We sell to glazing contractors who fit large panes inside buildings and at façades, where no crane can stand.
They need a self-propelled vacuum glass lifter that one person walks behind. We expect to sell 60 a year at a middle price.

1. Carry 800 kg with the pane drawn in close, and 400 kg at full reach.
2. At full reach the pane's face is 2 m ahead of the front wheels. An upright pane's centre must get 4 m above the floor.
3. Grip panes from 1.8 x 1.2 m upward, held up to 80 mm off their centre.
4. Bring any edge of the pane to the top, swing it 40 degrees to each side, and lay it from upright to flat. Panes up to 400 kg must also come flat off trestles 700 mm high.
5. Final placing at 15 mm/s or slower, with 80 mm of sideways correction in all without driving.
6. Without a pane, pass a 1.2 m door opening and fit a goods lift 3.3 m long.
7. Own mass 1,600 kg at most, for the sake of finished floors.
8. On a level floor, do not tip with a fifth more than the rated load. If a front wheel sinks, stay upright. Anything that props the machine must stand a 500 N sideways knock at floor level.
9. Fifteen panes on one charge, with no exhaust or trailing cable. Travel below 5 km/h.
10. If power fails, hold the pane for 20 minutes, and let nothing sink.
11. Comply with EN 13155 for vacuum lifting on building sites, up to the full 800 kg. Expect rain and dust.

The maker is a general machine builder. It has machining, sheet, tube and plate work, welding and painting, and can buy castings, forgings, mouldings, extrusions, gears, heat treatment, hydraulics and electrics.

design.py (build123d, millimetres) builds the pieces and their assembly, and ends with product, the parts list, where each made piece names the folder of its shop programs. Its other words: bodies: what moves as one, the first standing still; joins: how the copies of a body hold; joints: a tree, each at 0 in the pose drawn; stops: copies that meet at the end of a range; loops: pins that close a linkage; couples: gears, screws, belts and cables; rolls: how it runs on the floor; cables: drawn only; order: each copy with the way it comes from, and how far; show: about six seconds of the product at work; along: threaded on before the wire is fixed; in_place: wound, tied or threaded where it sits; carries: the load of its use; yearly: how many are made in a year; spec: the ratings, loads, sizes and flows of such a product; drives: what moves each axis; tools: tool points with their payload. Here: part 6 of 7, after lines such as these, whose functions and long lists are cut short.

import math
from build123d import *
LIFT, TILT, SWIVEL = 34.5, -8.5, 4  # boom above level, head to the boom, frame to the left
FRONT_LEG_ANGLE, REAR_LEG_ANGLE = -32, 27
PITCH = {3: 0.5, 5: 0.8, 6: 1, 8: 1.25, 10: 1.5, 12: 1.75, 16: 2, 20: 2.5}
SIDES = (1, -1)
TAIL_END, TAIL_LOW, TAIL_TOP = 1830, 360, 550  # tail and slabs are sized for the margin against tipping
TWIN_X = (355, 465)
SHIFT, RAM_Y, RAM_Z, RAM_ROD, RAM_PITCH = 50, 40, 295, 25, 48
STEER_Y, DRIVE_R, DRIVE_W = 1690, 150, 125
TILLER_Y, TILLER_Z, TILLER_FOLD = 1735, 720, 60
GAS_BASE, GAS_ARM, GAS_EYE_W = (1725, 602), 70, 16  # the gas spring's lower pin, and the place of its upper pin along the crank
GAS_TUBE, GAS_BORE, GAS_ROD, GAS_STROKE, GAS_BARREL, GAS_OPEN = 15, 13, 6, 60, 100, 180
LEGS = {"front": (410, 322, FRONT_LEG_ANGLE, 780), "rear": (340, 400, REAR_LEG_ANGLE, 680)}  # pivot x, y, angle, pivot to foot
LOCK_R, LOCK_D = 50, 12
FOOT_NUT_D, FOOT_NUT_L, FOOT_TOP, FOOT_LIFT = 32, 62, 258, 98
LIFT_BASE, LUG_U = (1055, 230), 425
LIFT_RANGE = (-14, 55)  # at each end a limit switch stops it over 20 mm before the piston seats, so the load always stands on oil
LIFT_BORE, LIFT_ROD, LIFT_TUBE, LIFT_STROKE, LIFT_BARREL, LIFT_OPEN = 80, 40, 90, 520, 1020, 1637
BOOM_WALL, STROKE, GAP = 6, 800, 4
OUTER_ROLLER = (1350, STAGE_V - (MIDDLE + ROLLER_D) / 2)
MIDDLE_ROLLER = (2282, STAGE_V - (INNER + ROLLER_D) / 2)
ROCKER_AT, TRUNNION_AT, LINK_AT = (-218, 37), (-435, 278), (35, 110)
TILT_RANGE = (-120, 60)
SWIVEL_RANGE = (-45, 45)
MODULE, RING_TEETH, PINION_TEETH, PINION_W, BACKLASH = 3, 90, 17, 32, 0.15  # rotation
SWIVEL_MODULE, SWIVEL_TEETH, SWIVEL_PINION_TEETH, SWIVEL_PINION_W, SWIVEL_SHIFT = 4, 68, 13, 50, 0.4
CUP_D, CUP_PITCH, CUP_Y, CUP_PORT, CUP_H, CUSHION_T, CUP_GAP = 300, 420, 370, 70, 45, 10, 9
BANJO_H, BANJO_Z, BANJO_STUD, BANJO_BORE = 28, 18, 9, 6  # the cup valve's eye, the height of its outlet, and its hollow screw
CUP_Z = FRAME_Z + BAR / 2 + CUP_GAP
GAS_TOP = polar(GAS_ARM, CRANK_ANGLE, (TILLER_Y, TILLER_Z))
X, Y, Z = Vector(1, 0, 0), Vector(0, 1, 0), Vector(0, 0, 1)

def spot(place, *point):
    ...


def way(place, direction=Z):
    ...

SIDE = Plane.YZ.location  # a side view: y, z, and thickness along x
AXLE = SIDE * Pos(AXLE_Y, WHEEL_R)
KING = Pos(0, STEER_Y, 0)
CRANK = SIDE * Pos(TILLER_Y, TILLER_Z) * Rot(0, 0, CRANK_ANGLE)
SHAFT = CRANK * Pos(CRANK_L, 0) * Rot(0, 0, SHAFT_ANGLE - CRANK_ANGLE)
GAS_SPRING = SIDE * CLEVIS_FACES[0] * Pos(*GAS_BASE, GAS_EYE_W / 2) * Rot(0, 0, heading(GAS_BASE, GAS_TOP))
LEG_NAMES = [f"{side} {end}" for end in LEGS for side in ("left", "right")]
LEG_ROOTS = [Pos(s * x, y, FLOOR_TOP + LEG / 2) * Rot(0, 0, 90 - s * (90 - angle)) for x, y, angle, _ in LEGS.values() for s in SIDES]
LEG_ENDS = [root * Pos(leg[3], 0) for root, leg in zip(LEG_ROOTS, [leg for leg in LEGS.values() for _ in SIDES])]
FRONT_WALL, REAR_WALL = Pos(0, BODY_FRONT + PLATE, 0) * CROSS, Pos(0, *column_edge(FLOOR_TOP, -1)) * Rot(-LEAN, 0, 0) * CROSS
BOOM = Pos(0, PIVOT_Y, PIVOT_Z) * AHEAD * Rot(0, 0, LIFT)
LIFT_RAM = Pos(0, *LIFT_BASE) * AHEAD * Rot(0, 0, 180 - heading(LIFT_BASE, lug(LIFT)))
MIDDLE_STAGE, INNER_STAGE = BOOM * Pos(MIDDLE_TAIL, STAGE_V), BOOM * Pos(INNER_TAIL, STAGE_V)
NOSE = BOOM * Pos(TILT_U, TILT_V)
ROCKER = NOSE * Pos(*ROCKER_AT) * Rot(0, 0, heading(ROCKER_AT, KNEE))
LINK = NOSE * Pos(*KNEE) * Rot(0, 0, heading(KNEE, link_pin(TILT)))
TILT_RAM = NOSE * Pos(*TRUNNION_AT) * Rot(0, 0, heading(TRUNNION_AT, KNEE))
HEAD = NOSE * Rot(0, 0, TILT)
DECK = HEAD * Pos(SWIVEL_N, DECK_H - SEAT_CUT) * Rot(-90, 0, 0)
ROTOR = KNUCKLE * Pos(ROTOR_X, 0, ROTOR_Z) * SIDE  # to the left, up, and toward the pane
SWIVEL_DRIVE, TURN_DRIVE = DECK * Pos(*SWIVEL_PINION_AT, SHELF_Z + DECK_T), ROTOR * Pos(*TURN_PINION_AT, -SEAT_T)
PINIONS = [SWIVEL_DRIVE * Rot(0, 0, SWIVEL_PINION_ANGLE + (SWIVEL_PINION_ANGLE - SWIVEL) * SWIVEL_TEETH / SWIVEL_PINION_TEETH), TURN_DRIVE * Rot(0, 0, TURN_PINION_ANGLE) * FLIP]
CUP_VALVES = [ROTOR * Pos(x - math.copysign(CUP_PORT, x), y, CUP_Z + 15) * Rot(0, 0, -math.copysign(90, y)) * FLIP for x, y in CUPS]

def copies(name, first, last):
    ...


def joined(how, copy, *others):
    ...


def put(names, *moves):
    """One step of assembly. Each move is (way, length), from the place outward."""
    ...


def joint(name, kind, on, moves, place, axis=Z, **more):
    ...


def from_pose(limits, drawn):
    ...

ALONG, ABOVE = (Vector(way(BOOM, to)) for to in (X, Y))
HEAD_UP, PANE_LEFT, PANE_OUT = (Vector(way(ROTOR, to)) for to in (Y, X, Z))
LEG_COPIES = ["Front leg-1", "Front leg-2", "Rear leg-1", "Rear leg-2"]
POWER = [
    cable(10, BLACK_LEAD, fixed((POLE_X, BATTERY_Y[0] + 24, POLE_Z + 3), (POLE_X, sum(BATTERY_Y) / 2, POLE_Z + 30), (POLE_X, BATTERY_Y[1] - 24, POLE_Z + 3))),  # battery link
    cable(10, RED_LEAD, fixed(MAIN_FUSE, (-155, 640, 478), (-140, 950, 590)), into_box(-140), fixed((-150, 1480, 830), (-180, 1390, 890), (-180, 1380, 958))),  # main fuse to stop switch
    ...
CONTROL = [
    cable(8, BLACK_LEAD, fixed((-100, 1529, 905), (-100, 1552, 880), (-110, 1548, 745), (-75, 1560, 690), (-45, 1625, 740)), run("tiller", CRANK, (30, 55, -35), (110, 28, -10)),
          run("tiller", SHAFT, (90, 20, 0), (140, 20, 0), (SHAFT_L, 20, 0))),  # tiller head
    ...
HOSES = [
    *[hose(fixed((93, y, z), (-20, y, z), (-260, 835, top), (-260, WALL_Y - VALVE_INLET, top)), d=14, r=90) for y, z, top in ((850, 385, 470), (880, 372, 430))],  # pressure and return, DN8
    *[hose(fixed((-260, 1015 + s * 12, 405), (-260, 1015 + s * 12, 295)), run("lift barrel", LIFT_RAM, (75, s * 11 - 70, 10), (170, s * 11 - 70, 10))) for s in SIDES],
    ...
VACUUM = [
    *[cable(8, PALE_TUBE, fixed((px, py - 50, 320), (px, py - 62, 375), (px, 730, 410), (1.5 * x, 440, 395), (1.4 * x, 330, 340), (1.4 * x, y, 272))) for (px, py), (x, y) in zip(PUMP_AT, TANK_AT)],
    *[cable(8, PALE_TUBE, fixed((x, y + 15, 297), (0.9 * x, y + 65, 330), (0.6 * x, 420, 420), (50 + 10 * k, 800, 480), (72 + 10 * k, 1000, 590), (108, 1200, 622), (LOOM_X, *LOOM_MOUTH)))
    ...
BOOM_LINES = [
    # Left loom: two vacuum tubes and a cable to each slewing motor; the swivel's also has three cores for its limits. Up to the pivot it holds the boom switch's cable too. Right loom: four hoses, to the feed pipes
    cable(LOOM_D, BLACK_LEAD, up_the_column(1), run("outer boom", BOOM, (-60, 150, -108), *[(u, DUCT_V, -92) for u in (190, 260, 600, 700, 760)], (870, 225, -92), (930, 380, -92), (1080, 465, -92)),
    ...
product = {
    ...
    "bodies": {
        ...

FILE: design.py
        "steering": [*copies("Bearing cone", 5, 6), "Kingpin-1", "Kingpin flange-1", "Drive housing-1", "Drive brake-1", *copies("Bolt M10x30", 1, 6), "Bearing nut-3",
            "Seal sleeve-1", "Steering hub-1", *copies("Tiller clevis", 1, 2), *copies("Tiller stop", 1, 2), "Cross pin-1", *copies("Friction washer", 1, 2), "Cap screw M12x90-1",
            "Washer M12-1", "Lock nut M12-1", "Shoulder screw-1", "Proximity switch-1", "Sensor nut-1"],
        "drive wheel": ["Drive wheel-1"],
        "tiller": ["Tiller crank-1", "Tiller shaft-1", "Tiller head-1", "Belly button-1", *copies("Button screw M8x20", 1, 2), "Tiller spacer-1", "Crank boss-1", "Shoulder screw-2"],
        "gas spring tube": ["Gas spring tube-1"],
        "gas spring rod": ["Gas spring rod-1"],
        "lift barrel": ["Lift barrel-1"],
        "lift rod": ["Lift rod-1"],
        "outer boom": ["Outer boom-1", "Boom cap-1", *copies("Boom cheek", 1, 2), *copies("Pivot doubler", 1, 2), *copies("Lug boss", 1, 2), *copies("Anchor lug", 1, 2),
            *copies("Outer mouth cheek", 1, 2), "Boom pin-1", "Large end washer-1", *copies("Button screw M10x20", 1, 3), *copies("Button screw M10x20", 5, 6), "Lug pin-1",
            "End washer-2", *copies("Mouth pad", 1, 2), *copies("Mouth shim", 1, 2), *copies("Pad cover", 1, 2), *copies("Cap screw M6x12", 1, 12), *copies("Outer pin", 1, 3),
            "Small end washer-1", *copies("Small end washer", 3, 4), "Telescope rod-1", "Rod eye-1", *copies("Duct spacer", 1, 6), "Hose duct-1",
            *copies("Button screw M6x60", 1, 6), "Chain trough-1", *copies("Button screw M6x8", 1, 6), "Chain end-1", *copies("Button screw M6x16", 1, 2), *copies("Lock nut M6", 1, 4),
            *copies("Boom rib", 1, 4), "Boom belly-1", "Lug web-1", *copies("Feed pipe", 1, 4), *copies("Hose union", 1, 8), *copies("Pipe clamp", 1, 4),
            *copies("Button screw M6x40", 1, 2), *copies("Washer M6", 1, 2), "Proximity switch-4", "Sensor nut-4"],
        "middle stage": ["Middle boom-1", "Cylinder bracket-1", *copies("Middle mouth cheek", 1, 2), "Chain bracket-1", *copies("Top pad", 1, 8), *copies("Pad shim", 1, 3),
            *copies("Wear pad", 1, 2), "Heel pad-1", "Middle pin-1", "Small end washer-2", "Button screw M10x20-4", *copies("Guide screw", 1, 2), *copies("Jam nut", 1, 2),
            *copies("Telescope barrel", 1, 2), *copies("Cap screw M8x30", 1, 16), "Cylinder tie-1", "Drag chain-1", *copies("Button screw M6x12", 1, 2), *copies("Loom tie", 1, 3),
            *copies("Stud coupling", 1, 6), *copies("Port plug", 1, 2), "Short link pipe-1", "Long link pipe-1"],
        "outer roller": ["Outer roller-1", *copies("Roller bush", 1, 2)],
        "inner stage": ["Inner boom-1", "Stage target-1", *copies("Nose plate", 1, 2), "Nose belly-1", *copies("Trunnion bush", 1, 2), *copies("Top pad", 9, 16), *copies("Pad shim", 4, 6),
            *copies("Wear pad", 3, 5), "Telescope rod-2", "Rod eye-2", "Push pin-1", "Small end washer-5", *copies("Button screw M10x20", 7, 9), *copies("Nose pin", 1, 2),
            *copies("End washer", 3, 4), *copies("Trunnion cover", 1, 2), *copies("Cap screw M6x12", 13, 24)],
        "middle roller": ["Middle roller-1", *copies("Roller bush", 3, 4)],
        "tilt barrel": ["Tilt barrel-1", *copies("Trunnion pin", 1, 2)],
        "tilt rod": ["Tilt rod-1"],
        "rocker": ["Pivot hub-1", *copies("Rocker plate", 1, 2), *copies("Hub bush", 1, 2), "Knee pin-1", "Small end washer-6", "Button screw M10x20-10"],
        "link": [*copies("Curved link", 1, 2), "Link web-1", *copies("Link bush", 1, 4)],
        "head": ["Pivot hub-2", *copies("Head side", 1, 2), "Head belly-1", "Swivel deck-1", "Swivel guard-1", "Deck bush-1", "Shelf bush-1", *copies("Hub bush", 3, 4), "Knee pin-2", "Small end washer-7",
            "Button screw M10x20-11", "Swivel ring inner-1", *copies("Cap screw M10x50", 1, 8), *copies("Shelf post", 1, 3), "Motor shelf-1", "Pinion shroud-1", "Pinion cover-1",
            *copies("Cap screw M12x120", 1, 3), "Swivel gearbox-1", "Swivel motor-1", *copies("Cap screw M8x110", 1, 4), *copies("Ring dowel", 1, 2),
            *copies("Proximity switch", 2, 3), *copies("Sensor nut", 2, 3)],
        "knuckle": ["Swivel ring gear-1", "Swivel plate-1", "Rotor plate-1", *copies("Swivel gusset", 1, 2), "Gear guard-1", "Gearbox guard-1", "Slewing ring inner-1",
            *copies("Cap screw M10x35", 1, 8), "Turn gearbox-1", "Turn motor-1", *copies("Cap screw M6x80", 1, 4), "Union stem-1", *copies("Cap screw M6x16", 1, 3),
            *copies("Bolt M10x35", 3, 10), *copies("Ring dowel", 3, 4)],
        "cup frame": ["Slewing ring gear-1", "Union body-1", *copies("Rail", 1, 2), *copies("Rung", 1, 4), *copies("Cup arm", 1, 4), "Frame plate-1",
            *copies("Tube bushing", 1, 24), *copies("Bolt M10x30", 7, 14), *copies("Driver spacer", 1, 2), "Union driver-1", *copies("Cap screw M8x50", 1, 2),
            *copies("Cap screw M6x16", 4, 5), *copies("Extension", 1, 4), *copies("Bar socket", 1, 4), *copies("Bolt M10x70", 1, 4), *copies("Rail sleeve", 1, 4),
            *copies("Lock nut M10", 1, 8), *copies("End bar", 1, 2), *copies("Bolt M10x80", 1, 4), *copies("Socket sleeve", 1, 4), *copies("Cup sleeve", 1, 8),
            *copies("Tube plug", 1, 8), *copies("Cup cushion", 1, 8), *copies("Cup back", 1, 8), *copies("Cup pad", 1, 8), *copies("Washer M16", 1, 8),
            *copies("Bolt M16x80", 1, 8), *copies("Cup valve", 1, 8), *copies("Banjo screw", 1, 8)],
        "turn pinion": ["Turn pinion-1", "Key-1", "Turn output-1", "Small end washer-8", "Button screw M10x20-12"],
        "swivel pinion": ["Swivel pinion-1", "Swivel key-1", "Swivel output-1", "End washer-5", "Button screw M10x20-13"],
        "left front leg": ["Front leg-1", "Foot nut-1", "Leg cap-1"],
        "left front foot": ["Screw foot-1", "Knob nut-1", "Foot knob-1"],
        "left front lock": ["Lock pin-1"],
        "right front leg": ["Front leg-2", "Foot nut-2", "Leg cap-2"],
        "right front foot": ["Screw foot-2", "Knob nut-2", "Foot knob-2"],
        "right front lock": ["Lock pin-2"],
        "left rear leg": ["Rear leg-1", "Foot nut-3", "Leg cap-3"],
        "left rear foot": ["Screw foot-3", "Knob nut-3", "Foot knob-3"],
        "left rear lock": ["Lock pin-3"],
        "right rear leg": ["Rear leg-2", "Foot nut-4", "Leg cap-4"],
        "right rear foot": ["Screw foot-4", "Knob nut-4", "Foot knob-4"],
        "right rear lock": ["Lock pin-4"],
    },
    "joins": [
        *joined("weld", "Column web-1", "Column side-1"),
        *joined("weld", "Tail core-1", "Column side-1"),
        *joined("weld", "Tail end-1", "Column side-1"),
        *joined("weld", "Column side-2", "Column web-1", "Tail end-1"),
        *joined("weld", "Pivot boss-1", *copies("Column side", 1, 2)),
        *joined("weld", "Weight tie-1", *copies("Column side", 1, 2)),
        *joined("weld", "Weight tie-2", *copies("Column side", 1, 2)),
        *joined("weld", "Tail top-1", *copies("Column side", 1, 2), "Tail end-1"),
        *joined("weld", "Tail bottom-1", *copies("Column side", 1, 2), "Tail end-1"),
        *joined("weld", "Steering housing-1", "Tail top-1", "Tail bottom-1"),
        *joined("weld", "Steering stop-1", "Tail top-1"),
        *joined("weld", "Steering stop-2", "Tail top-1"),
        *joined("weld", "Column side-1", "Floor-1"),
        *joined("weld", "Column side-2", "Floor-1"),
        *joined("weld", "Rear bulkhead-1", "Floor-1", *copies("Column side", 1, 2)),
        *joined("weld", "Bulkhead doubler-1", "Rear bulkhead-1"),
        *joined("weld", "Keel-1", "Floor-1", "Rear bulkhead-1"),
        *joined("weld", "Keel-2", "Floor-1", "Rear bulkhead-1"),
        *joined("weld", "Battery stop-1", "Floor-1"),
        *joined("weld", "Battery stop-2", "Floor-1"),
        *joined("weld", "Front bulkhead-1", "Floor-1"),
        *joined("weld", "Side plate-1", "Floor-1", "Rear bulkhead-1", "Front bulkhead-1"),
        *joined("weld", "Side plate-2", "Floor-1", "Rear bulkhead-1", "Front bulkhead-1"),
        *joined("weld", "Axle cheek-1", "Floor-1", "Front bulkhead-1"),
        *joined("weld", "Axle cheek-2", "Floor-1", "Front bulkhead-1"),
        *joined("weld", "Axle sleeve-1", *copies("Axle cheek", 1, 2)),
        *joined("weld", "Bumper-1", "Floor-1", *copies("Axle cheek", 1, 2)),
        *joined("weld", "Cross rib-1", "Floor-1", *copies("Side plate", 1, 2)),
        *joined("weld", "Cross rib-2", "Front bulkhead-1", *copies("Side plate", 1, 2)),
        *joined("weld", "Leg bracket-1", "Floor-1"),
        *joined("weld", "Leg bracket-2", "Side plate-1"),
        *joined("weld", "Leg bracket-3", "Floor-1"),
        *joined("weld", "Leg bracket-4", "Side plate-2"),
        *joined("weld", "Leg web-1", "Side plate-1", *copies("Leg bracket", 1, 2)),
        *joined("weld", "Leg web-2", "Side plate-2", *copies("Leg bracket", 3, 4)),
        *joined("weld", "Leg stop-1", *copies("Leg bracket", 1, 2)),
        *joined("weld", "Leg stop-2", *copies("Leg bracket", 3, 4)),
        *joined("weld", "Leg stop-3", *copies("Leg bracket", 1, 2)),
        *joined("weld", "Leg stop-4", *copies("Leg bracket", 3, 4)),
        *joined("press", "Axle bush-1", "Axle sleeve-1"),
        *joined("press", "Axle bush-2", "Axle sleeve-1"),
        *joined("press", "Boom bush-1", "Pivot boss-1"),
        *joined("press", "Boom bush-2", "Pivot boss-1"),
        *joined("press", "Loom grommet-1", "Rear bulkhead-1"),
        *joined("press", "Loom grommet-2", "Rear bulkhead-1"),
        *joined("press", "Lead grommet-1", "Rear bulkhead-1"),
        *joined("press", "Lead grommet-2", "Front bulkhead-1"),
        *joined("press", "Bearing cup-1", "Wheel hub-1"),
        *joined("press", "Bearing cup-2", "Wheel hub-1"),
        *joined("press", "Shaft seal-1", "Wheel hub-1"),
        *joined("press", "Hub cap-1", "Wheel hub-1"),
        *joined("press", "Bearing cup-3", "Wheel hub-2"),
        *joined("press", "Bearing cup-4", "Wheel hub-2"),
        *joined("press", "Shaft seal-2", "Wheel hub-2"),
        *joined("press", "Hub cap-2", "Wheel hub-2"),
        *joined("press", "Bearing cup-5", "Steering housing-1"),
        *joined("press", "Bearing cup-6", "Steering housing-1"),
        *joined("press", "Shaft seal-3", "Steering housing-1"),
        *joined("press", "Shaft seal-4", "Steering housing-1"),
        *joined("weld", "Kingpin flange-1", "Kingpin-1"),
        *joined("weld", "Tiller clevis-1", "Steering hub-1"),
        *joined("weld", "Tiller clevis-2", "Steering hub-1"),
        *joined("weld", "Tiller stop-1", "Tiller clevis-1", "Tiller clevis-2"),
        *joined("weld", "Tiller stop-2", "Tiller clevis-1", "Tiller clevis-2"),
        *joined("press", "Cross pin-1", "Steering hub-1", "Kingpin-1"),
        *joined("weld", "Tiller shaft-1", "Tiller crank-1"),
        *joined("weld", "Crank boss-1", "Tiller crank-1"),
        *joined("weld", "Lid strip-1", "Box shell-1"),
        *joined("weld", "Lid strip-2", "Box shell-1"),
        *joined("weld", "Left box bottom-1", "Box shell-1"),
        *joined("weld", "Joystick panel-1", "Box shell-1"),
        *joined("press", "Edge grommet-1", "Left box bottom-1"),
        *joined("weld", "Lid strip-3", "Right box shell-1"),
        *joined("weld", "Lid strip-4", "Right box shell-1"),
        *joined("weld", "Right box bottom-1", "Right box shell-1"),
        *joined("weld", "Stop panel-1", "Right box shell-1"),
        *joined("press", "Edge grommet-2", "Right box bottom-1"),
        *joined("snap", "Mains inlet-1", "Right box bottom-1"),
        *joined("press", "Inlet boot-1", "Mains inlet-1"),
        *joined("weld", "Boom cap-1", "Outer boom-1"),
        *joined("weld", "Boom cheek-1", "Outer boom-1"),
        *joined("weld", "Boom cheek-2", "Outer boom-1"),
        *joined("weld", "Outer boom-1", *copies("Boom rib", 1, 4)),
        *joined("weld", "Boom belly-1", *copies("Boom cheek", 1, 2)),
        *joined("weld", "Lug web-1", "Outer boom-1", *copies("Boom cheek", 1, 2)),
        *joined("weld", "Pivot doubler-1", "Boom cheek-1"),
        *joined("weld", "Pivot doubler-2", "Boom cheek-2"),
        *joined("weld", "Lug boss-1", "Boom cheek-1"),
        *joined("weld", "Lug boss-2", "Boom cheek-2"),
        *joined("weld", "Anchor lug-1", "Outer boom-1"),
        *joined("weld", "Anchor lug-2", "Outer boom-1"),
        *joined("weld", "Outer mouth cheek-1", "Outer boom-1"),
        *joined("weld", "Outer mouth cheek-2", "Outer boom-1"),
        *joined("weld", "Cylinder bracket-1", "Middle boom-1"),
        *joined("weld", "Middle mouth cheek-1", "Middle boom-1", "Cylinder bracket-1"),
        *joined("weld", "Middle mouth cheek-2", "Middle boom-1", "Cylinder bracket-1"),
        *joined("weld", "Chain bracket-1", "Middle mouth cheek-1", "Cylinder bracket-1"),
        *joined("press", "Top pad-1", "Middle boom-1"),
        *joined("press", "Top pad-2", "Middle boom-1"),

        *joined("press", "Top pad-3", "Middle boom-1"),
        *joined("press", "Top pad-4", "Middle boom-1"),
        *joined("press", "Top pad-5", "Middle boom-1"),
        *joined("press", "Top pad-6", "Middle boom-1"),
        *joined("press", "Top pad-7", "Middle boom-1"),
        *joined("press", "Top pad-8", "Middle boom-1"),
        *joined("press", "Wear pad-1", "Middle boom-1"),
        *joined("press", "Wear pad-2", "Middle boom-1"),
        *joined("press", "Heel pad-1", "Middle boom-1"),
        *joined("press", "Roller bush-1", "Outer roller-1"),
        *joined("press", "Roller bush-2", "Outer roller-1"),
        *joined("weld", "Nose plate-1", "Inner boom-1"),
        *joined("weld", "Nose plate-2", "Inner boom-1"),
        *joined("weld", "Nose belly-1", *copies("Nose plate", 1, 2)),
        *joined("weld", "Stage target-1", "Inner boom-1"),
        *joined("press", "Trunnion bush-1", "Nose plate-1"),
        *joined("press", "Trunnion bush-2", "Nose plate-2"),
        *joined("press", "Tilt barrel-1", *copies("Trunnion pin", 1, 2)),
        *joined("press", "Top pad-9", "Inner boom-1"),
        *joined("press", "Top pad-10", "Inner boom-1"),
        *joined("press", "Top pad-11", "Inner boom-1"),
        *joined("press", "Top pad-12", "Inner boom-1"),
        *joined("press", "Top pad-13", "Inner boom-1"),
        *joined("press", "Top pad-14", "Inner boom-1"),
        *joined("press", "Top pad-15", "Inner boom-1"),
        *joined("press", "Top pad-16", "Inner boom-1"),
        *joined("press", "Wear pad-3", "Inner boom-1"),
        *joined("press", "Wear pad-4", "Inner boom-1"),
        *joined("press", "Wear pad-5", "Inner boom-1"),
        *joined("press", "Roller bush-3", "Middle roller-1"),
        *joined("press", "Roller bush-4", "Middle roller-1"),
        *joined("tie", "Telescope barrel-1", *copies("Loom tie", 1, 3)),
        *[join for k in range(1, 5) for join in joined("crimp", f"Feed pipe-{k}", f"Hose union-{k}", f"Hose union-{k + 4}")],  # each nut crimps its cutting ring onto the pipe
        *[join for k in range(1, 5) for join in joined("clamp", f"Feed pipe-{k}", *copies("Pipe clamp", 3, 4))],
        *joined("crimp", "Short link pipe-1", *copies("Stud coupling", 1, 2)),
        *joined("crimp", "Long link pipe-1", *copies("Stud coupling", 3, 4)),
        *joined("weld", "Rocker plate-1", "Pivot hub-1"),
        *joined("weld", "Rocker plate-2", "Pivot hub-1"),
        *joined("press", "Hub bush-1", "Pivot hub-1"),
        *joined("press", "Hub bush-2", "Pivot hub-1"),
        *joined("weld", "Link web-1", "Curved link-1"),
        *joined("weld", "Curved link-2", "Link web-1"),
        *joined("press", "Link bush-1", "Curved link-1"),
        *joined("press", "Link bush-2", "Curved link-2"),
        *joined("press", "Link bush-3", "Curved link-1"),
        *joined("press", "Link bush-4", "Curved link-2"),
        *joined("weld", "Head side-1", "Pivot hub-2"),
        *joined("weld", "Head side-2", "Pivot hub-2"),
        *joined("weld", "Head belly-1", *copies("Head side", 1, 2)),
        *joined("weld", "Swivel deck-1", *copies("Head side", 1, 2)),
        *joined("weld", "Swivel guard-1", "Swivel deck-1"),
        *joined("press", "Deck bush-1", "Swivel deck-1"),
        *joined("press", "Shelf bush-1", "Motor shelf-1"),
        *joined("press", "Hub bush-3", "Pivot hub-2"),
        *joined("press", "Hub bush-4", "Pivot hub-2"),
        *joined("weld", "Rotor plate-1", "Swivel plate-1"),
        *joined("weld", "Swivel gusset-1", "Swivel plate-1", "Rotor plate-1"),
        *joined("weld", "Swivel gusset-2", "Swivel plate-1", "Rotor plate-1"),
        *joined("weld", "Gear guard-1", "Rotor plate-1"),
        *joined("weld", "Gearbox guard-1", "Rotor plate-1"),
        *joined("press", "Swivel deck-1", *copies("Ring dowel", 1, 2)),
        *joined("press", "Rotor plate-1", *copies("Ring dowel", 3, 4)),
        *joined("weld", "Pinion shroud-1", "Motor shelf-1"),
        *joined("weld", "Pinion cover-1", "Pinion shroud-1"),
        *joined("weld", "Rung-1", "Rail-1"),
        *joined("weld", "Rung-2", "Rail-1"),
        *joined("weld", "Rung-3", "Rail-1"),
        *joined("weld", "Rung-4", "Rail-1"),
        *joined("weld", "Rail-2", *copies("Rung", 1, 4)),
        *joined("weld", "Cup arm-1", "Rail-1"),
        *joined("weld", "Cup arm-2", "Rail-2"),
        *joined("weld", "Cup arm-3", "Rail-1"),
        *joined("weld", "Cup arm-4", "Rail-2"),
        *joined("weld", "Frame plate-1", *copies("Rail", 1, 2), *copies("Rung", 2, 3)),
        *joined("press", "Tube bushing-1", "Rung-1"),
        *joined("press", "Tube bushing-2", "Rung-1"),
        *joined("press", "Tube bushing-3", "Rung-1"),
        *joined("press", "Tube bushing-4", "Rung-1"),
        *joined("press", "Tube bushing-5", "Rung-2"),
        *joined("press", "Tube bushing-6", "Rung-2"),
        *joined("press", "Tube bushing-7", "Rung-2"),
        *joined("press", "Tube bushing-8", "Rung-2"),
        *joined("press", "Tube bushing-9", "Rung-2"),
        *joined("press", "Tube bushing-10", "Rung-2"),
        *joined("press", "Tube bushing-11", "Rung-2"),
        *joined("press", "Tube bushing-12", "Rung-2"),
        *joined("press", "Tube bushing-13", "Rung-3"),
        *joined("press", "Tube bushing-14", "Rung-3"),
        *joined("press", "Tube bushing-15", "Rung-3"),
        *joined("press", "Tube bushing-16", "Rung-3"),
        *joined("press", "Tube bushing-17", "Rung-3"),
        *joined("press", "Tube bushing-18", "Rung-3"),
        *joined("press", "Tube bushing-19", "Rung-3"),
        *joined("press", "Tube bushing-20", "Rung-3"),
        *joined("press", "Tube bushing-21", "Rung-4"),
        *joined("press", "Tube bushing-22", "Rung-4"),
        *joined("press", "Tube bushing-23", "Rung-4"),
        *joined("press", "Tube bushing-24", "Rung-4"),
        *joined("weld", "Bar socket-1", "Extension-1"),
        *joined("weld", "Bar socket-2", "Extension-2"),
        *joined("weld", "Bar socket-3", "Extension-3"),
        *joined("weld", "Bar socket-4", "Extension-4"),
        *joined("press", "Tube plug-1", "End bar-2"),
        *joined("press", "Tube plug-2", "Cup arm-3"),
        *joined("press", "Tube plug-3", "Cup arm-1"),
        *joined("press", "Tube plug-4", "End bar-1"),
        *joined("press", "Tube plug-5", "End bar-2"),
        *joined("press", "Tube plug-6", "Cup arm-4"),
        *joined("press", "Tube plug-7", "Cup arm-2"),
        *joined("press", "Tube plug-8", "End bar-1"),
        *joined("weld", "Foot nut-1", "Front leg-1"),
        *joined("weld", "Leg cap-1", "Front leg-1"),
        *joined("weld", "Foot nut-2", "Front leg-2"),
        *joined("weld", "Leg cap-2", "Front leg-2"),
        *joined("weld", "Foot nut-3", "Rear leg-1"),
        *joined("weld", "Leg cap-3", "Rear leg-1"),
        *joined("weld", "Foot nut-4", "Rear leg-2"),
        *joined("weld", "Leg cap-4", "Rear leg-2"),
        *joined("weld", "Hood bevel left-1", "Hood top-1"),
        *joined("weld", "Hood bevel right-1", "Hood top-1"),
        *joined("weld", "Hood skirt-1", "Hood bevel left-1"),
        *joined("weld", "Hood skirt-2", "Hood bevel right-1"),
        *joined("weld", "Hood front-1", "Hood top-1", *copies("Hood skirt", 1, 2), "Hood bevel left-1", "Hood bevel right-1"),
        *joined("clamp", "Slot trim-1", "Hood top-1"),
        *joined("weld", "Cover side-1", "Front cover-1"),
        *joined("weld", "Cover side-2", "Front cover-1"),
    ],
    "joints": [
        joint("side shift", "slide", "chassis", "axle", AXLE, range=[-SHIFT, SHIFT]),
        *[joint(f"{side} wheels", "hinge", "axle", f"{side} wheels", AXLE * Pos(0, 0, s * sum(TWIN_X) / 2)) for side, s in zip(("left", "right"), SIDES)],
        joint("steering", "hinge", "chassis", "steering", KING * Pos(0, 0, TAIL_TOP), range=[-90, 90], holds_by="hand"),
        joint("travel", "hinge", "steering", "drive wheel", SIDE * Pos(STEER_Y, DRIVE_R)),
        joint("tiller", "hinge", "steering", "tiller", CRANK, -Z, range=[0, TILLER_FOLD], holds_by=["Gas spring tube-1", "Gas spring rod-1"]),  # it springs upright with 12 to 26 N m
        joint("gas spring tube", "hinge", "steering", "gas spring tube", GAS_SPRING),
        joint("gas spring rod", "slide", "gas spring tube", "gas spring rod", GAS_SPRING * Pos(GAS_BARREL, 0), X),
        joint("lift", "hinge", "chassis", "outer boom", BOOM, range=from_pose(LIFT_RANGE, LIFT)),
        joint("lift barrel", "hinge", "chassis", "lift barrel", LIFT_RAM),
        joint("lift rod", "slide", "lift barrel", "lift rod", LIFT_RAM * Pos(LIFT_BARREL, 0), X),
        joint("outer roller", "hinge", "outer boom", "outer roller", BOOM * Pos(*OUTER_ROLLER)),
        joint("telescope 1", "slide", "outer boom", "middle stage", MIDDLE_STAGE, X, range=[-STROKE, 0]),
        joint("middle roller", "hinge", "middle stage", "middle roller", BOOM * Pos(*MIDDLE_ROLLER)),
        joint("telescope 2", "slide", "middle stage", "inner stage", INNER_STAGE, X, range=[-STROKE, 0]),
        joint("tilt", "hinge", "inner stage", "head", NOSE, range=from_pose(TILT_RANGE, TILT)),
        joint("rocker", "hinge", "inner stage", "rocker", ROCKER),
        joint("link", "hinge", "rocker", "link", LINK),
        joint("tilt barrel", "hinge", "inner stage", "tilt barrel", TILT_RAM),
        joint("tilt rod", "slide", "tilt barrel", "tilt rod", TILT_RAM, X),
        joint("swivel", "hinge", "head", "knuckle", DECK, range=from_pose(SWIVEL_RANGE, SWIVEL)),
        joint("swivel pinion", "hinge", "head", "swivel pinion", SWIVEL_DRIVE),
        joint("rotation", "hinge", "knuckle", "cup frame", ROTOR, range=[-180, 180]),
        joint("turn pinion", "hinge", "knuckle", "turn pinion", TURN_DRIVE),
        *[joint(f"{n} lock", "slide", "chassis", f"{n} lock", root * Pos(LOCK_R, 0), range=[0, 110], loose=True) for n, root in zip(LEG_NAMES, LEG_ROOTS)],
        *[joint(f"{n} leg", "hinge", "chassis", f"{n} leg", root, Z if "left" in n else -Z, range=[0, 90 - LEGS[n.split()[1]][2]], holds_by=[f"Lock pin-{k + 1}", LEG_COPIES[k]],
                after={f"{n.split()[0]} rear leg": 90 - REAR_LEG_ANGLE} if "front" in n else {}) for k, (n, root) in enumerate(zip(LEG_NAMES, LEG_ROOTS))],
        *[joint(f"{n} foot", "screw", f"{n} leg", f"{n} foot", end, pitch=PITCH[20], range=[0, FOOT_LIFT / PITCH[20] * 360]) for n, end in zip(LEG_NAMES, LEG_ENDS)],
    ],
    "loops": [
        {"between": ["lift rod", "outer boom"], "at": spot(BOOM, LUG_U, 0, 0), "axis": list(X)},
        {"between": ["link", "head"], "at": spot(HEAD, *LINK_AT, 0), "axis": list(X)},
        {"between": ["tilt rod", "rocker"], "at": spot(LINK), "axis": list(X)},
        {"between": ["gas spring rod", "tiller"], "at": spot(GAS_SPRING, math.dist(GAS_BASE, GAS_TOP), 0, 0), "axis": list(X)},
    ],
    "couples": [
        {"follows": "swivel pinion", "drive": "swivel", "ratio": -SWIVEL_TEETH / SWIVEL_PINION_TEETH, "between": ["Swivel pinion-1", "Swivel ring gear-1"]},
        {"follows": "turn pinion", "drive": "rotation", "ratio": -RING_TEETH / PINION_TEETH, "between": ["Turn pinion-1", "Slewing ring gear-1"]},
    ],
    "stops": [
        *[{"joint": "side shift", "at": s * SHIFT, "between": ["Shift rod-1", "Shift barrel-1"]} for s in SIDES],
        *[{"joint": f"telescope {k}", "at": at, "between": [f"Telescope rod-{k}", f"Telescope barrel-{k}"]} for k in (1, 2) for at in (-STROKE, 0)],
        *[{"joint": f"{n} leg", "at": 0, "between": [LEG_COPIES[k], f"Leg stop-{k + 1}"]} for k, n in enumerate(LEG_NAMES)],
        {"joint": "steering", "at": -90, "between": ["Tiller clevis-1", "Steering stop-1"]},
        {"joint": "steering", "at": 90, "between": ["Tiller clevis-2", "Steering stop-2"]},
        {"joint": "tiller", "at": 0, "between": ["Tiller crank-1", "Tiller stop-1"]},
        {"joint": "tiller", "at": TILLER_FOLD, "between": ["Tiller crank-1", "Tiller stop-2"]},
    ],
    # Cylinders: rated is at the pump's 150 bar, peak what they hold at 180. Only travel has a brake; valves and self-locking worms hold the rest
    # The two telescope cylinders share one valve, so the freer stage moves first
    # Speeds are those of the joysticks' second step. The first creeps on 0.25 l/min: the lift then moves the pane 9 mm/s at full reach, and it runs on 2 mm
    "drives": [
        {"joint": "travel", "by": ["Drive housing-1", "Drive wheel-1"], "rated": 140, "peak": 300, "speed": 420, "brake": True},
        {"joint": "side shift", "by": ["Shift barrel-1", "Shift rod-1"], "rated": 22000, "peak": 26500, "speed": 15, "brake": True},
        {"joint": "lift", "by": ["Lift barrel-1", "Lift rod-1"], "rated": 28500, "peak": 34200, "speed": 2.8, "brake": True},
        *[{"joint": f"telescope {k}", "by": [f"Telescope barrel-{k}", f"Telescope rod-{k}"], "rated": 29000, "peak": 35000, "speed": 48, "brake": True} for k in (1, 2)],
        {"joint": "tilt", "by": ["Tilt barrel-1", "Tilt rod-1"], "rated": 11400, "peak": 13700, "speed": 6, "brake": True},
        {"joint": "swivel", "by": ["Swivel gearbox-1", "Swivel output-1"], "rated": 2500, "peak": 3200, "speed": 1.4, "brake": True},
        {"joint": "rotation", "by": ["Turn gearbox-1", "Turn output-1"], "rated": 780, "peak": 1200, "speed": 5.7, "brake": True},
    ],
    "tools": [{"on": "Frame plate-1", "at": spot(ROTOR, 0, 0, CUP_Z + CUP_H), "payload_kg": 400}],  # with the boom out, as drawn; 800 kg with it in
    "carries": [{"on": copies("Cup back", 1, 8), "newtons": 3900}],
    "rolls": {"along": [0, -1, 0], "wheels": [["left wheels", "Tyre-1", "Tyre-2"], ["right wheels", "Tyre-3", "Tyre-4"], ["travel", "Drive wheel-1"]], "driven_by": "travel"},
    "spec": {"grams": 1600000, "volts": 24, "flows": [{"of": "air", "bar": 0.8, "in": spot(CUP_VALVES[0], 0, 0, -18), "out": spot(CUP_VALVES[0], 57, 0, BANJO_Z), "bore": 5}]},
    # Rails, from two 12 V 120 Ah batteries in series, which the 15 A charger feeds from the fused and earthed 230 V inlet:
    #   drive rail    24 V 175 A  fused on the battery's pole: stop switch, traction controller and pump contactor, in 25 mm2
    #   motion rail   24 V  30 A  fused behind the stop switch: slewing driver, in 4 mm2, and relay board (valves, contactor coil)
    #   vacuum rail   24 V  15 A  fused before the stop switch: each circuit's pump and switch on a fuse of its own, and the release valves
    #   watch         24 V   2 A  from the battery's 30 A fuse: green lamp and alarm, which stay live when the vacuum rail fails
    # With the key off nothing moves, but pumps and alarm run on while a pane hangs on the cups. The pumps start at -75 kPa; from -70 the alarm sounds and lifting stops.
    # A pane is released by the buttons on both boxes together, and suction then stays off until the grip button is pressed.
    # On its wheels, with the boom level and fully out, the rear wheel lifts at 540 kg (1.35 x rated), or 150 bar. The feet only steady it sideways, and it travels with the boom in.
    # The overload switch, damped 0.5 s, opens at 135 bar (465 kg there; the rated loads ask 132 at most with seal friction) and cuts lifting, lowering, extending and tilting.
    # The lower limit switch cuts lowering and extending before the piston seats. Drawing in stays live.
    # The four inner cups are one vacuum circuit and the four outer cups the other. At -70 kPa one alone holds 400 kg upright 2.26 times and 800 kg 1.13 times,
    # so on a building site, where EN 13155 asks 2, an upright pane over 450 kg is also strapped to the frame.
    # Drive motor (50 A) and its spring brake: traction controller, motor cable. Throttle, belly button and tiller switch: controller, tiller cables.
    # Boom switch: relay board, by the left loom. Unless both stages are in, the board opens the controller's key line.
    # Pump motor (83 A): pump contactor, power leads. Valve solenoids, fast valve, contactor coil, overload and both lift limit switches: relay board, control cables.
    # Swivel and rotation motors (11 A each, limited to 17) and the swivel's limit switches: slewing driver, left loom and a black coil each, which loses 1.4 V at 11 A.
    # Vacuum pumps (3 A each), tank and grip switches, release valves, lamp, alarm: relay board, control cables. Joysticks, receiver, buttons: board inputs.
    "cables": POWER + CONTROL + HOSES + VACUUM + BOOM_LINES,
    "show": [
        {"move": {"telescope 1": -STROKE, "telescope 2": -STROKE, "lift": -LIFT, "tilt": -TILT, "swivel": -SWIVEL, **{f"{n} foot": 2880 for n in LEG_NAMES}}, "seconds": 1.5},
        {"move": {"roll": 400, "tiller": 30}, "seconds": 1},
        {"move": {"tiller": 0, "steering": 45, "side shift": 40}, "seconds": 0.6},
        {"move": {"steering": 0, "side shift": 0}, "seconds": 0.5},
        {"move": {f"{n} foot": 0 for n in LEG_NAMES}, "seconds": 0.5},
        {"move": {"lift": 15, "tilt": -41, "rotation": 90}, "seconds": 1.5},
        {"move": {"telescope 1": 0, "telescope 2": 0}, "seconds": 1},
        {"move": {"swivel": 30}, "seconds": 0.6},
        {"move": {"lift": 0, "tilt": 0, "swivel": 0, "rotation": 0}, "seconds": 1},
    ],
    "order": [
        put("Floor-1"),
        {"group": "column", "steps": [
            put("Column side-1"),
            put("Column web-1", (-X, 120)),
            put("Tail core-1", (-X, 120)),
            put("Tail end-1", (-X, 120)),
            put("Column side-2", (-X, 40)),
            put("Pivot boss-1", (X, 150)),
            put(copies("Weight tie", 1, 2), (X, 130)),
            put("Tail top-1", (Y, 360)),
            put("Tail bottom-1", (Y, 400)),
            put("Steering housing-1", (-Z, 420)),
            put(copies("Steering stop", 1, 2), (Z, 30)),
        ]},
        put("@column", (Z, 100)),
        put("Rear bulkhead-1", (-Y, 200)),
        put(copies("Keel", 1, 2), (-Y, 200)),
        put("Bulkhead doubler-1", (Vector(way(REAR_WALL)), 60)),
        put(copies("Battery stop", 1, 2), (Z, 50)),
        put("Front bulkhead-1", (Z, 300)),
        put(copies("Cross rib", 1, 2), (Z, 100)),
        put("Side plate-1", (X, 200)),
        put("Side plate-2", (-X, 200)),
        put(copies("Axle cheek", 1, 2), (Z, 300)),
        put("Axle sleeve-1", (X, 360)),
        put("Bumper-1", (-Y, 40)),
        put("Leg bracket-1", (X, 200)),
        put("Leg web-1", (Z, 60)),
        put("Leg bracket-2", (X, 200)),
        put("Leg bracket-3", (-X, 200)),
        put("Leg web-2", (Z, 60)),
        put("Leg bracket-4", (-X, 200)),
        put(copies("Leg stop", 1, 4), (Z, 100)),
        put("Axle bush-1", (X, 60)),
        put("Axle bush-2", (-X, 60)),
        put("Boom bush-1", (-X, 60)),
        put("Boom bush-2", (X, 60)),
        put(copies("Loom grommet", 1, 2), (-Vector(way(REAR_WALL)), 20)),
        put("Lead grommet-1", (-Vector(way(REAR_WALL)), 15)),
        put("Lead grommet-2", (Y, 20)),
        put("Axle-1", (X, 700)),
        put(["Shift barrel-1", "Shift rod-1"], (Z, 200)),
        put(copies("Ram shim", 1, 2), (Z, 100)),
        put(["Button screw M8x30-1", "Button screw M8x30-3"], (X, 40)),
        put(["Button screw M8x30-2", "Button screw M8x30-4"], (-X, 40)),
        put("Shift yoke-1", (X, 280)),
        put("Shift yoke-2", (-X, 280)),
        put("Bolt M10x35-1", (X, 45)),
        put("Bolt M10x35-2", (-X, 45)),
        put(copies("Yoke set screw", 1, 2), (-Y, 40)),
        {"group": "left wheels", "steps": [
            put("Wheel hub-1"),
            put("Bearing cup-1", (-X, 50)),
            put("Bearing cup-2", (X, 50)),
            put("Bearing cone-1", (-X, 50)),
            put("Shaft seal-1", (-X, 30)),
            put(["Rim-1", "Tyre-1"], (-X, 120)),
            put(["Rim-2", "Tyre-2"], (X, 120)),
            put(copies("Bolt M10x20", 1, 5), (-X, 30)),
            put(copies("Bolt M10x20", 6, 10), (X, 30)),
        ]},
        put("@left wheels", (X, 220)),
        put("Bearing cone-2", (X, 70)),
        put("Bearing nut-1", (X, 50)),
        put("Hub cap-1", (X, 50)),
        {"group": "right wheels", "steps": [
            put("Wheel hub-2"),
            put("Bearing cup-3", (X, 50)),
            put("Bearing cup-4", (-X, 50)),
            put("Bearing cone-3", (X, 50)),
            put("Shaft seal-2", (X, 30)),
            put(["Rim-3", "Tyre-3"], (X, 120)),
            put(["Rim-4", "Tyre-4"], (-X, 120)),
            put(copies("Bolt M10x20", 11, 15), (X, 30)),
            put(copies("Bolt M10x20", 16, 20), (-X, 30)),
        ]},
        put("@right wheels", (-X, 220)),
        put("Bearing cone-4", (-X, 70)),
        put("Bearing nut-2", (-X, 50)),
        put("Hub cap-2", (-X, 50)),
        put("Bearing cup-5", (-Z, 50)),
        put("Bearing cup-6", (Z, 50)),
        put("Bearing cone-5", (-Z, 50)),
        put("Shaft seal-3", (-Z, 30)),
        {"group": "drive unit", "steps": [
            put("Kingpin-1"),
            put("Kingpin flange-1", (-Z, 30)),
            put(["Drive housing-1", "Drive brake-1", "Drive wheel-1"], (-Z, 40)),
            put(copies("Bolt M10x30", 1, 6), (Z, 40)),
        ]},
        put("@drive unit", (-Z, 500)),
        put("Bearing cone-6", (Z, 100)),
        put("Seal sleeve-1", (Z, 100)),
        put("Shaft seal-4", (Z, 100)),
        put("Bearing nut-3", (Z, 80)),
        {"group": "steering head", "steps": [
            put("Steering hub-1"),
            put("Tiller clevis-1", (X, 30)),
            put("Tiller clevis-2", (-X, 30)),
            put(copies("Tiller stop", 1, 2), (X, 90)),
        ]},
        put("@steering head", (Z, 70)),
        put("Cross pin-1", (Y, 70)),
        {"group": "tiller", "steps": [
            put("Tiller crank-1"),
            put("Crank boss-1", (X, 80)),
            put("Tiller shaft-1", (Vector(way(SHAFT, X)), 40)),
            put(["Tiller head-1", "Belly button-1"], (Vector(way(SHAFT, X)), 70)),
            put("Button screw M8x20-1", (X, 30)),
            put("Button screw M8x20-2", (-X, 30)),
            put("Tiller spacer-1", (-Vector(way(CRANK, X)), 70)),
        ]},
        put("@tiller", (Vector(way(CRANK, X)), 100)),
        put(copies("Friction washer", 1, 2), (Y, 60)),
        put("Cap screw M12x90-1", (X, 110)),
        put("Washer M12-1", (-X, 40)),
        put("Lock nut M12-1", (-X, 40)),
        put(["Gas spring tube-1", "Gas spring rod-1"], (X, 40)),
        put(copies("Shoulder screw", 1, 2), (X, 40)),
        put("Proximity switch-1", (-X, 30)),
        put("Sensor nut-1", (-X, 80)),
        put(["Lift barrel-1", "Lift rod-1"], (Vector(way(LIFT_RAM, X)), 400)),
        put("Keel pin-1", (-X, 122)),
        put("End washer-1", (X, 20)),
        put("Bolt M10x20-21", (X, 30)),
        put(copies("Vacuum tank", 1, 2), (Z, 75), (Y, 70), (Z, 500)),
        put(copies("Release valve", 1, 2), (Z, 15), (Y, 40), (Z, 300)),
        put(copies("Grip switch", 1, 2), (-Y, 12), (X, 50), (Y, 80), (Z, 300)),
        put(copies("Vacuum pump", 1, 2), (Z, 600)),
        put(copies("Vacuum filter", 1, 2), (Z, 400)),
        put("Charger-1", (Z, 600)),
        put("Power pack-1", (Z, 600)),
        put(copies("Cap screw M8x16", 1, 14), (Z, 26)),
        put(copies("Battery", 1, 2), (Z, 600)),
        put(copies("Clamp rod", 1, 2), (Z, 300)),
        put("Battery clamp-1", (Z, 400)),
        put(copies("Lock nut M8", 1, 2), (Z, 40)),
        put("Terminal fuse-1", (Z, 40)),
        put("Cap screw M8x16-15", (Z, 26)),
        put(copies("Battery lug", 1, 3), (Z, 30)),
        put(copies("Cap screw M8x12", 1, 3), (Z, 22)),
        put("Pump contactor-1", (Z, 300)),
        put("Valve bank-1", (Z, 350)),
        put(["Button screw M8x16-1", "Button screw M8x16-3"], (X, 26)),
        put(["Button screw M8x16-2", "Button screw M8x16-4"], (-X, 26)),
        put("Counterweight-1", (X, 260)),
        put("Counterweight-2", (-X, 260)),
        put("Counterweight-3", (X, 140)),
        put("Counterweight-4", (-X, 140)),
        put(["Weight washer-1", "Weight washer-3"], (X, 20)),
        put(["Weight washer-2", "Weight washer-4"], (-X, 20)),
        put(["Bolt M20x300-1", "Bolt M20x300-3"], (X, 290)),
        put(["Bolt M20x300-2", "Bolt M20x300-4"], (-X, 290)),
        {"group": "left box", "steps": [
            put("Box shell-1"),
            put(copies("Lid strip", 1, 2), (X, 30)),
            put("Left box bottom-1", (-Z, 20)),
            put("Joystick panel-1", (Z, 20)),
        ]},
        put("@left box", (X, 260)),
        put("Edge grommet-1", (-Z, 20)),
        put("Mounting panel-1", (X, 200)),
        put(copies("Washer M8", 1, 2), (X, 20)),
        put(copies("Cap screw M8x20", 1, 2), (X, 30)),
        {"group": "right box", "steps": [
            put("Right box shell-1"),
            put(copies("Lid strip", 3, 4), (-X, 30)),
            put("Right box bottom-1", (-Z, 20)),
            put("Stop panel-1", (Z, 20)),
        ]},
        put("@right box", (-X, 260)),
        put("Edge grommet-2", (-Z, 20)),
        put("Mounting panel-2", (-X, 200)),
        put(copies("Washer M8", 3, 4), (-X, 20)),
        put(copies("Cap screw M8x20", 3, 4), (-X, 30)),
        put(copies("Standoff", 1, 8), (X, 200)),
        put("Relay board-1", (X, 200)),
        put(copies("Cap screw M3x6", 1, 8), (X, 16)),
        put("Radio receiver-1", (Z, 10), (Y, 30), (X, 200)),
        put("Fuse holder-1", (-X, 200)),
        put("Traction controller-1", (-X, 200)),
        put(copies("Button screw M5x10", 9, 10), (-Z, 20)),
        put(copies("Button screw M5x10", 11, 12), (-X, 20)),
        put(copies("Button screw M5x10", 13, 14), (-X, 20)),
        put("Slewing driver-1", (Y, 30), (-X, 200)),
        put(copies("Button screw M5x10", 27, 30), (-Y, 20)),
        put(copies("Joystick", 1, 3), (-Z, 100), (X, 120)),
        put(copies("Button screw M5x10", 1, 6), (Z, 20)),
        put(["Grip lamp-1", "Key switch-1", "Grip button-1", "Release button-1"], (Y, 60)),
        put(copies("Panel nut", 1, 4), (-Y, 42), (X, 120)),
        put("Stop switch-1", (-Z, 40), (-X, 120)),
        put(copies("Button screw M5x10", 7, 8), (Z, 20)),
        put("Stop knob-1", (Z, 30)),
        put([*copies("Vacuum gauge", 1, 2), "Alarm-1", "Release button-2"], (Y, 60)),
        put(copies("Panel nut", 5, 8), (-Y, 42), (-X, 120)),
        put("Aerial-1", (-Z, 30)),
        put("Panel nut-9", (Z, 20), (X, 90)),
        put("Mains inlet-1", (-Z, 50)),
        put("Button screw M5x12-1", (-Z, 22)),
        put("Earth tag-1", (Z, 20), (-X, 90)),
        put("Lock nut M5-1", (Z, 20), (-X, 90)),
        put("Inlet boot-1", (Z, 30), (-X, 90)),
        put("Box lid-1", (X, 30)),
        put("Box lid-2", (-X, 30)),
        put(copies("Button screw M5x10", 15, 20), (X, 20)),
        put(copies("Button screw M5x10", 21, 26), (-X, 20)),
        {"group": "outer boom", "steps": [
            put("Outer boom-1"),
            put("Boom cap-1", (-ALONG, 30)),
            put("Boom cheek-1", (-X, 30)),
            put("Boom cheek-2", (X, 30)),
            put("Pivot doubler-1", (-X, 30)),
            put("Pivot doubler-2", (X, 30)),
            put(copies("Lug boss", 1, 2), (-ABOVE, 90)),
            put(["Boom belly-1", "Lug web-1"], (-ABOVE, 150)),
            put(copies("Boom rib", 1, 3), (-ABOVE, 30)),
            put("Boom rib-4", (ABOVE, 30)),
            put("Anchor lug-1", (-X, 30)),
            put("Anchor lug-2", (X, 30)),
            put("Outer mouth cheek-1", (-X, 30)),
            put("Outer mouth cheek-2", (X, 30)),
        ]},
        put("@outer boom", (ABOVE, 300)),
        put("Boom pin-1", (-X, 204)),
        put("Large end washer-1", (X, 20)),
        put("Button screw M10x20-1", (X, 30)),
        put("Lug pin-1", (-X, 184)),
        put("End washer-2", (X, 20)),
        put("Button screw M10x20-2", (X, 30)),
        put("Proximity switch-4", (-ALONG, 60)),
        put("Sensor nut-4", (-ALONG, 30)),
        {"group": "middle stage", "steps": [
            put("Middle boom-1"),
            put("Cylinder bracket-1", (ABOVE, 30)),
            put("Middle mouth cheek-1", (-X, 30)),
            put("Middle mouth cheek-2", (X, 30)),
            put("Chain bracket-1", (-X, 30)),
            put(copies("Top pad", 1, 8), (ABOVE, 20)),
            put("Pad shim-1", (-X, 20)),
            put("Pad shim-2", (X, 20)),
            put("Pad shim-3", (-ABOVE, 20)),
            put("Wear pad-1", (-X, 20)),
            put("Wear pad-2", (X, 20)),
            put("Heel pad-1", (-ABOVE, 20)),
        ]},
        put("@middle stage", (ALONG, 730)),
        put("Mouth pad-1", (-X, 30)),
        put("Mouth pad-2", (X, 30)),
        put("Mouth shim-1", (-X, 30)),
        put("Mouth shim-2", (X, 30)),
        put("Pad cover-1", (-X, 30)),
        put("Pad cover-2", (X, 30)),
        put(["Cap screw M6x12-1", "Cap screw M6x12-3", "Cap screw M6x12-5", "Cap screw M6x12-7", "Cap screw M6x12-9", "Cap screw M6x12-11"], (-X, 22)),
        put(["Cap screw M6x12-2", "Cap screw M6x12-4", "Cap screw M6x12-6", "Cap screw M6x12-8", "Cap screw M6x12-10", "Cap screw M6x12-12"], (X, 22)),
        {"group": "outer roller", "steps": [
            put("Outer roller-1"),
            put("Roller bush-1", (-X, 40)),
            put("Roller bush-2", (X, 40)),
        ]},
        put("@outer roller", (-ABOVE, 80)),
        put("Outer pin-1", (-X, 180)),
        put("Small end washer-1", (X, 20)),
        put("Button screw M10x20-3", (X, 30)),
        {"group": "inner stage", "steps": [
            put("Inner boom-1"),
            put("Nose plate-1", (-X, 30)),
            put("Nose plate-2", (X, 30)),
            put("Nose belly-1", (-ABOVE, 30)),
            put("Stage target-1", (-ALONG, 50)),
            put(copies("Top pad", 9, 16), (ABOVE, 20)),
            put("Pad shim-4", (-X, 20)),
            put("Pad shim-5", (X, 20)),
            put("Pad shim-6", (-ABOVE, 20)),
            put("Wear pad-3", (-X, 20)),
            put("Wear pad-4", (X, 20)),
            put("Wear pad-5", (-ABOVE, 20)),
        ]},
        put("@inner stage", (ALONG, 840)),
        {"group": "middle roller", "steps": [
            put("Middle roller-1"),
            put("Roller bush-3", (-X, 40)),
            put("Roller bush-4", (X, 40)),
        ]},
        put("@middle roller", (-ABOVE, 80)),
        put("Middle pin-1", (-X, 164)),
        put("Small end washer-2", (X, 20)),
        put("Button screw M10x20-4", (X, 30)),
        put("Guide screw-1", (-X, 40)),
        put("Guide screw-2", (X, 40)),
        put("Jam nut-1", (-X, 30)),
        put("Jam nut-2", (X, 30)),
        put(["Telescope barrel-1", "Telescope rod-1"], (ABOVE, 150)),
        put(["Telescope barrel-2", "Telescope rod-2"], (-ALONG, 920), (ABOVE, 200)),
        put(copies("Cap screw M8x30", 1, 6), (ALONG, 160)),
        put(copies("Cap screw M8x30", 7, 8), (ALONG, 160)),
        put("Cylinder tie-1", (-ALONG, 950)),
        put(copies("Cap screw M8x30", 9, 16), (-ALONG, 40)),
        put("Rod eye-1", (-ALONG, 200)),
        put("Rod eye-2", (ALONG, 200)),
        put(copies("Outer pin", 2, 3), (-X, 180)),
        put(copies("Small end washer", 3, 4), (X, 20)),
        put(copies("Button screw M10x20", 5, 6), (X, 30)),
        put("Push pin-1", (-X, 144)),
        put("Small end washer-5", (X, 20)),
        put("Button screw M10x20-7", (X, 30)),
        put(copies("Duct spacer", 1, 6), (X, 30)),
        put("Hose duct-1", (X, 40)),
        put(copies("Button screw M6x60", 1, 6), (X, 70)),
        put("Chain trough-1", (-X, 40)),
        put(copies("Button screw M6x8", 1, 6), (-X, 18), (ABOVE, 100), (-X, 150)),
        put(["Drag chain-1", "Chain end-1"], (ABOVE, 100)),
        put(copies("Button screw M6x16", 1, 2), (ABOVE, 26)),
        put(copies("Lock nut M6", 1, 2), (-ABOVE, 22)),
        put(copies("Button screw M6x12", 1, 2), (ABOVE, 22)),
        {"put": copies("Loom tie", 1, 3), "in_place": "tied"},
        put(copies("Pipe clamp", 1, 2), (-ABOVE, 40)),
        put(copies("Button screw M6x40", 1, 2), (ABOVE, 120), (-X, 150)),
        put(copies("Feed pipe", 1, 4), (-ABOVE, 6), (ALONG, 45), (-ABOVE, 120)),
        put(copies("Pipe clamp", 3, 4), (-ABOVE, 40)),
        put(copies("Washer M6", 1, 2), (-ABOVE, 22)),
        put(copies("Lock nut M6", 3, 4), (-ABOVE, 22)),
        put(copies("Hose union", 1, 4), (-ALONG, 20), (-X, 200)),
        put(copies("Hose union", 5, 8), (-ALONG, 20), (ABOVE, 70), (-X, 200)),
        put(copies("Stud coupling", 1, 4), (ABOVE, 30)),
        put(copies("Stud coupling", 5, 6), (-ALONG, 30)),
        put(copies("Port plug", 1, 2), (ALONG, 30)),
        put("Short link pipe-1", (ABOVE, 30)),
        put("Long link pipe-1", (ABOVE, 30)),
        put(["Tilt barrel-1", "Tilt rod-1"], (ABOVE, 200)),
        put("Trunnion pin-1", (-X, 60)),
        put("Trunnion pin-2", (X, 60)),
        put("Trunnion bush-1", (-X, 30)),
        put("Trunnion bush-2", (X, 30)),
        put("Trunnion cover-1", (-X, 30)),
        put("Trunnion cover-2", (X, 30)),
        put(copies("Cap screw M6x12", 13, 18), (-X, 22)),
        put(copies("Cap screw M6x12", 19, 24), (X, 22)),
        {"group": "rocker", "steps": [
            put("Pivot hub-1"),
            put("Rocker plate-1", (-X, 40)),
            put("Rocker plate-2", (X, 40)),
            put("Hub bush-1", (-X, 40)),
            put("Hub bush-2", (X, 40)),
        ]},
        put("@rocker", (ALONG, 340)),
        put("Nose pin-1", (-X, 144)),
        put("End washer-3", (X, 20)),
        put("Button screw M10x20-8", (X, 30)),
        {"group": "link", "steps": [
            put("Curved link-1"),
            put("Link web-1", (X, 40)),
            put("Curved link-2", (X, 30)),
            put(["Link bush-1", "Link bush-3"], (-X, 30)),
            put(["Link bush-2", "Link bush-4"], (X, 30)),
        ]},
        {"group": "head", "steps": [
            put("Pivot hub-2"),
            put("Head side-1", (-X, 40)),
            put("Head side-2", (X, 40)),
            put("Head belly-1", (-HEAD_UP, 30)),
            put("Swivel deck-1", (HEAD_UP, 160)),
            put("Swivel guard-1", (HEAD_UP, 140)),
            put("Deck bush-1", (-HEAD_UP, 30)),
            put("Hub bush-3", (-X, 40)),
            put("Hub bush-4", (X, 40)),
        ]},
        put("@head", (ALONG, 150)),
        put("Nose pin-2", (-X, 144)),
        put("End washer-4", (X, 20)),
        put("Button screw M10x20-9", (X, 30)),
        put("@link", (ABOVE, 250)),
        put("Knee pin-1", (-X, 96)),
        put("Small end washer-6", (X, 20)),
        put("Button screw M10x20-10", (X, 30)),
        put("Knee pin-2", (X, 96)),
        put("Small end washer-7", (-X, 20)),
        put("Button screw M10x20-11", (-X, 30)),
        put(copies("Ring dowel", 1, 2), (HEAD_UP, 60)),
        put(copies("Proximity switch", 2, 3), (HEAD_UP, 80)),
        put(copies("Sensor nut", 2, 3), (HEAD_UP, 80)),
        put(["Swivel ring inner-1", "Swivel ring gear-1"], (HEAD_UP, 200)),
        put(copies("Cap screw M10x50", 1, 8), (HEAD_UP, 60)),
        put("Swivel pinion-1", (HEAD_UP, 120)),
        {"group": "knuckle", "steps": [
            put("Swivel plate-1"),
            put("Rotor plate-1", (PANE_OUT, 30)),
            put(copies("Swivel gusset", 1, 2), (HEAD_UP, 140)),
            put("Gear guard-1", (PANE_OUT, 30)),
            put("Gearbox guard-1", (-HEAD_UP, 100)),
            put(copies("Ring dowel", 3, 4), (PANE_OUT, 60)),
            put(["Slewing ring inner-1", "Slewing ring gear-1"], (PANE_OUT, 200)),
            put(copies("Cap screw M10x35", 1, 8), (PANE_OUT, 45)),
            {"group": "turn drive", "steps": [
                put("Turn pinion-1"),
                put("Key-1", (Vector(way(PINIONS[1], X)), 30)),
                put(["Turn gearbox-1", "Turn motor-1", "Turn output-1"], (-PANE_OUT, 90)),
                put("Small end washer-8", (-PANE_OUT, 20)),
                put("Button screw M10x20-12", (-PANE_OUT, 30)),
            ]},
            put("@turn drive", (-PANE_OUT, 120)),
            put(copies("Cap screw M6x80", 1, 4), (-PANE_OUT, 90)),
            put(["Union stem-1", "Union body-1"], (PANE_OUT, 70)),
            put(copies("Cap screw M6x16", 1, 3), (PANE_OUT, 26)),
        ]},
        put("@knuckle", (PANE_OUT, 320)),
        put(copies("Bolt M10x35", 3, 10), (HEAD_UP, 45)),
        put(copies("Shelf post", 1, 3), (HEAD_UP, 140)),
        {"group": "motor shelf", "steps": [
            put("Motor shelf-1"),
            put("Pinion shroud-1", (-HEAD_UP, 30)),
            put("Pinion cover-1", (-HEAD_UP, 30)),
            put("Shelf bush-1", (HEAD_UP, 30)),
        ]},
        put("@motor shelf", (HEAD_UP, 180)),
        put(copies("Cap screw M12x120", 1, 3), (HEAD_UP, 130)),
        put("Swivel key-1", (Vector(way(PINIONS[0], X)), 30)),
        put(["Swivel gearbox-1", "Swivel motor-1", "Swivel output-1"], (HEAD_UP, 120)),
        put("End washer-5", (HEAD_UP, 20)),
        put("Button screw M10x20-13", (HEAD_UP, 30)),
        put(copies("Cap screw M8x110", 1, 4), (HEAD_UP, 120)),
        {"group": "cup frame", "steps": [
            put("Rail-1"),
            put(copies("Rung", 1, 4), (PANE_OUT, 80)),
            put("Rail-2", (PANE_OUT, 80)),
            put(copies("Cup arm", 1, 4), (PANE_OUT, 80)),
            put("Frame plate-1", (-PANE_OUT, 30)),
        ]},
        put("@cup frame", (PANE_OUT, 80)),
        put(["Tube bushing-1", "Tube bushing-3", "Tube bushing-5", "Tube bushing-7", "Tube bushing-9", "Tube bushing-11", "Tube bushing-13", "Tube bushing-15", "Tube bushing-17", "Tube bushing-19", "Tube bushing-21", "Tube bushing-23"], (PANE_LEFT, 20)),
        put(["Tube bushing-2", "Tube bushing-4", "Tube bushing-6", "Tube bushing-8", "Tube bushing-10", "Tube bushing-12", "Tube bushing-14", "Tube bushing-16", "Tube bushing-18", "Tube bushing-20", "Tube bushing-22", "Tube bushing-24"], (-PANE_LEFT, 20)),
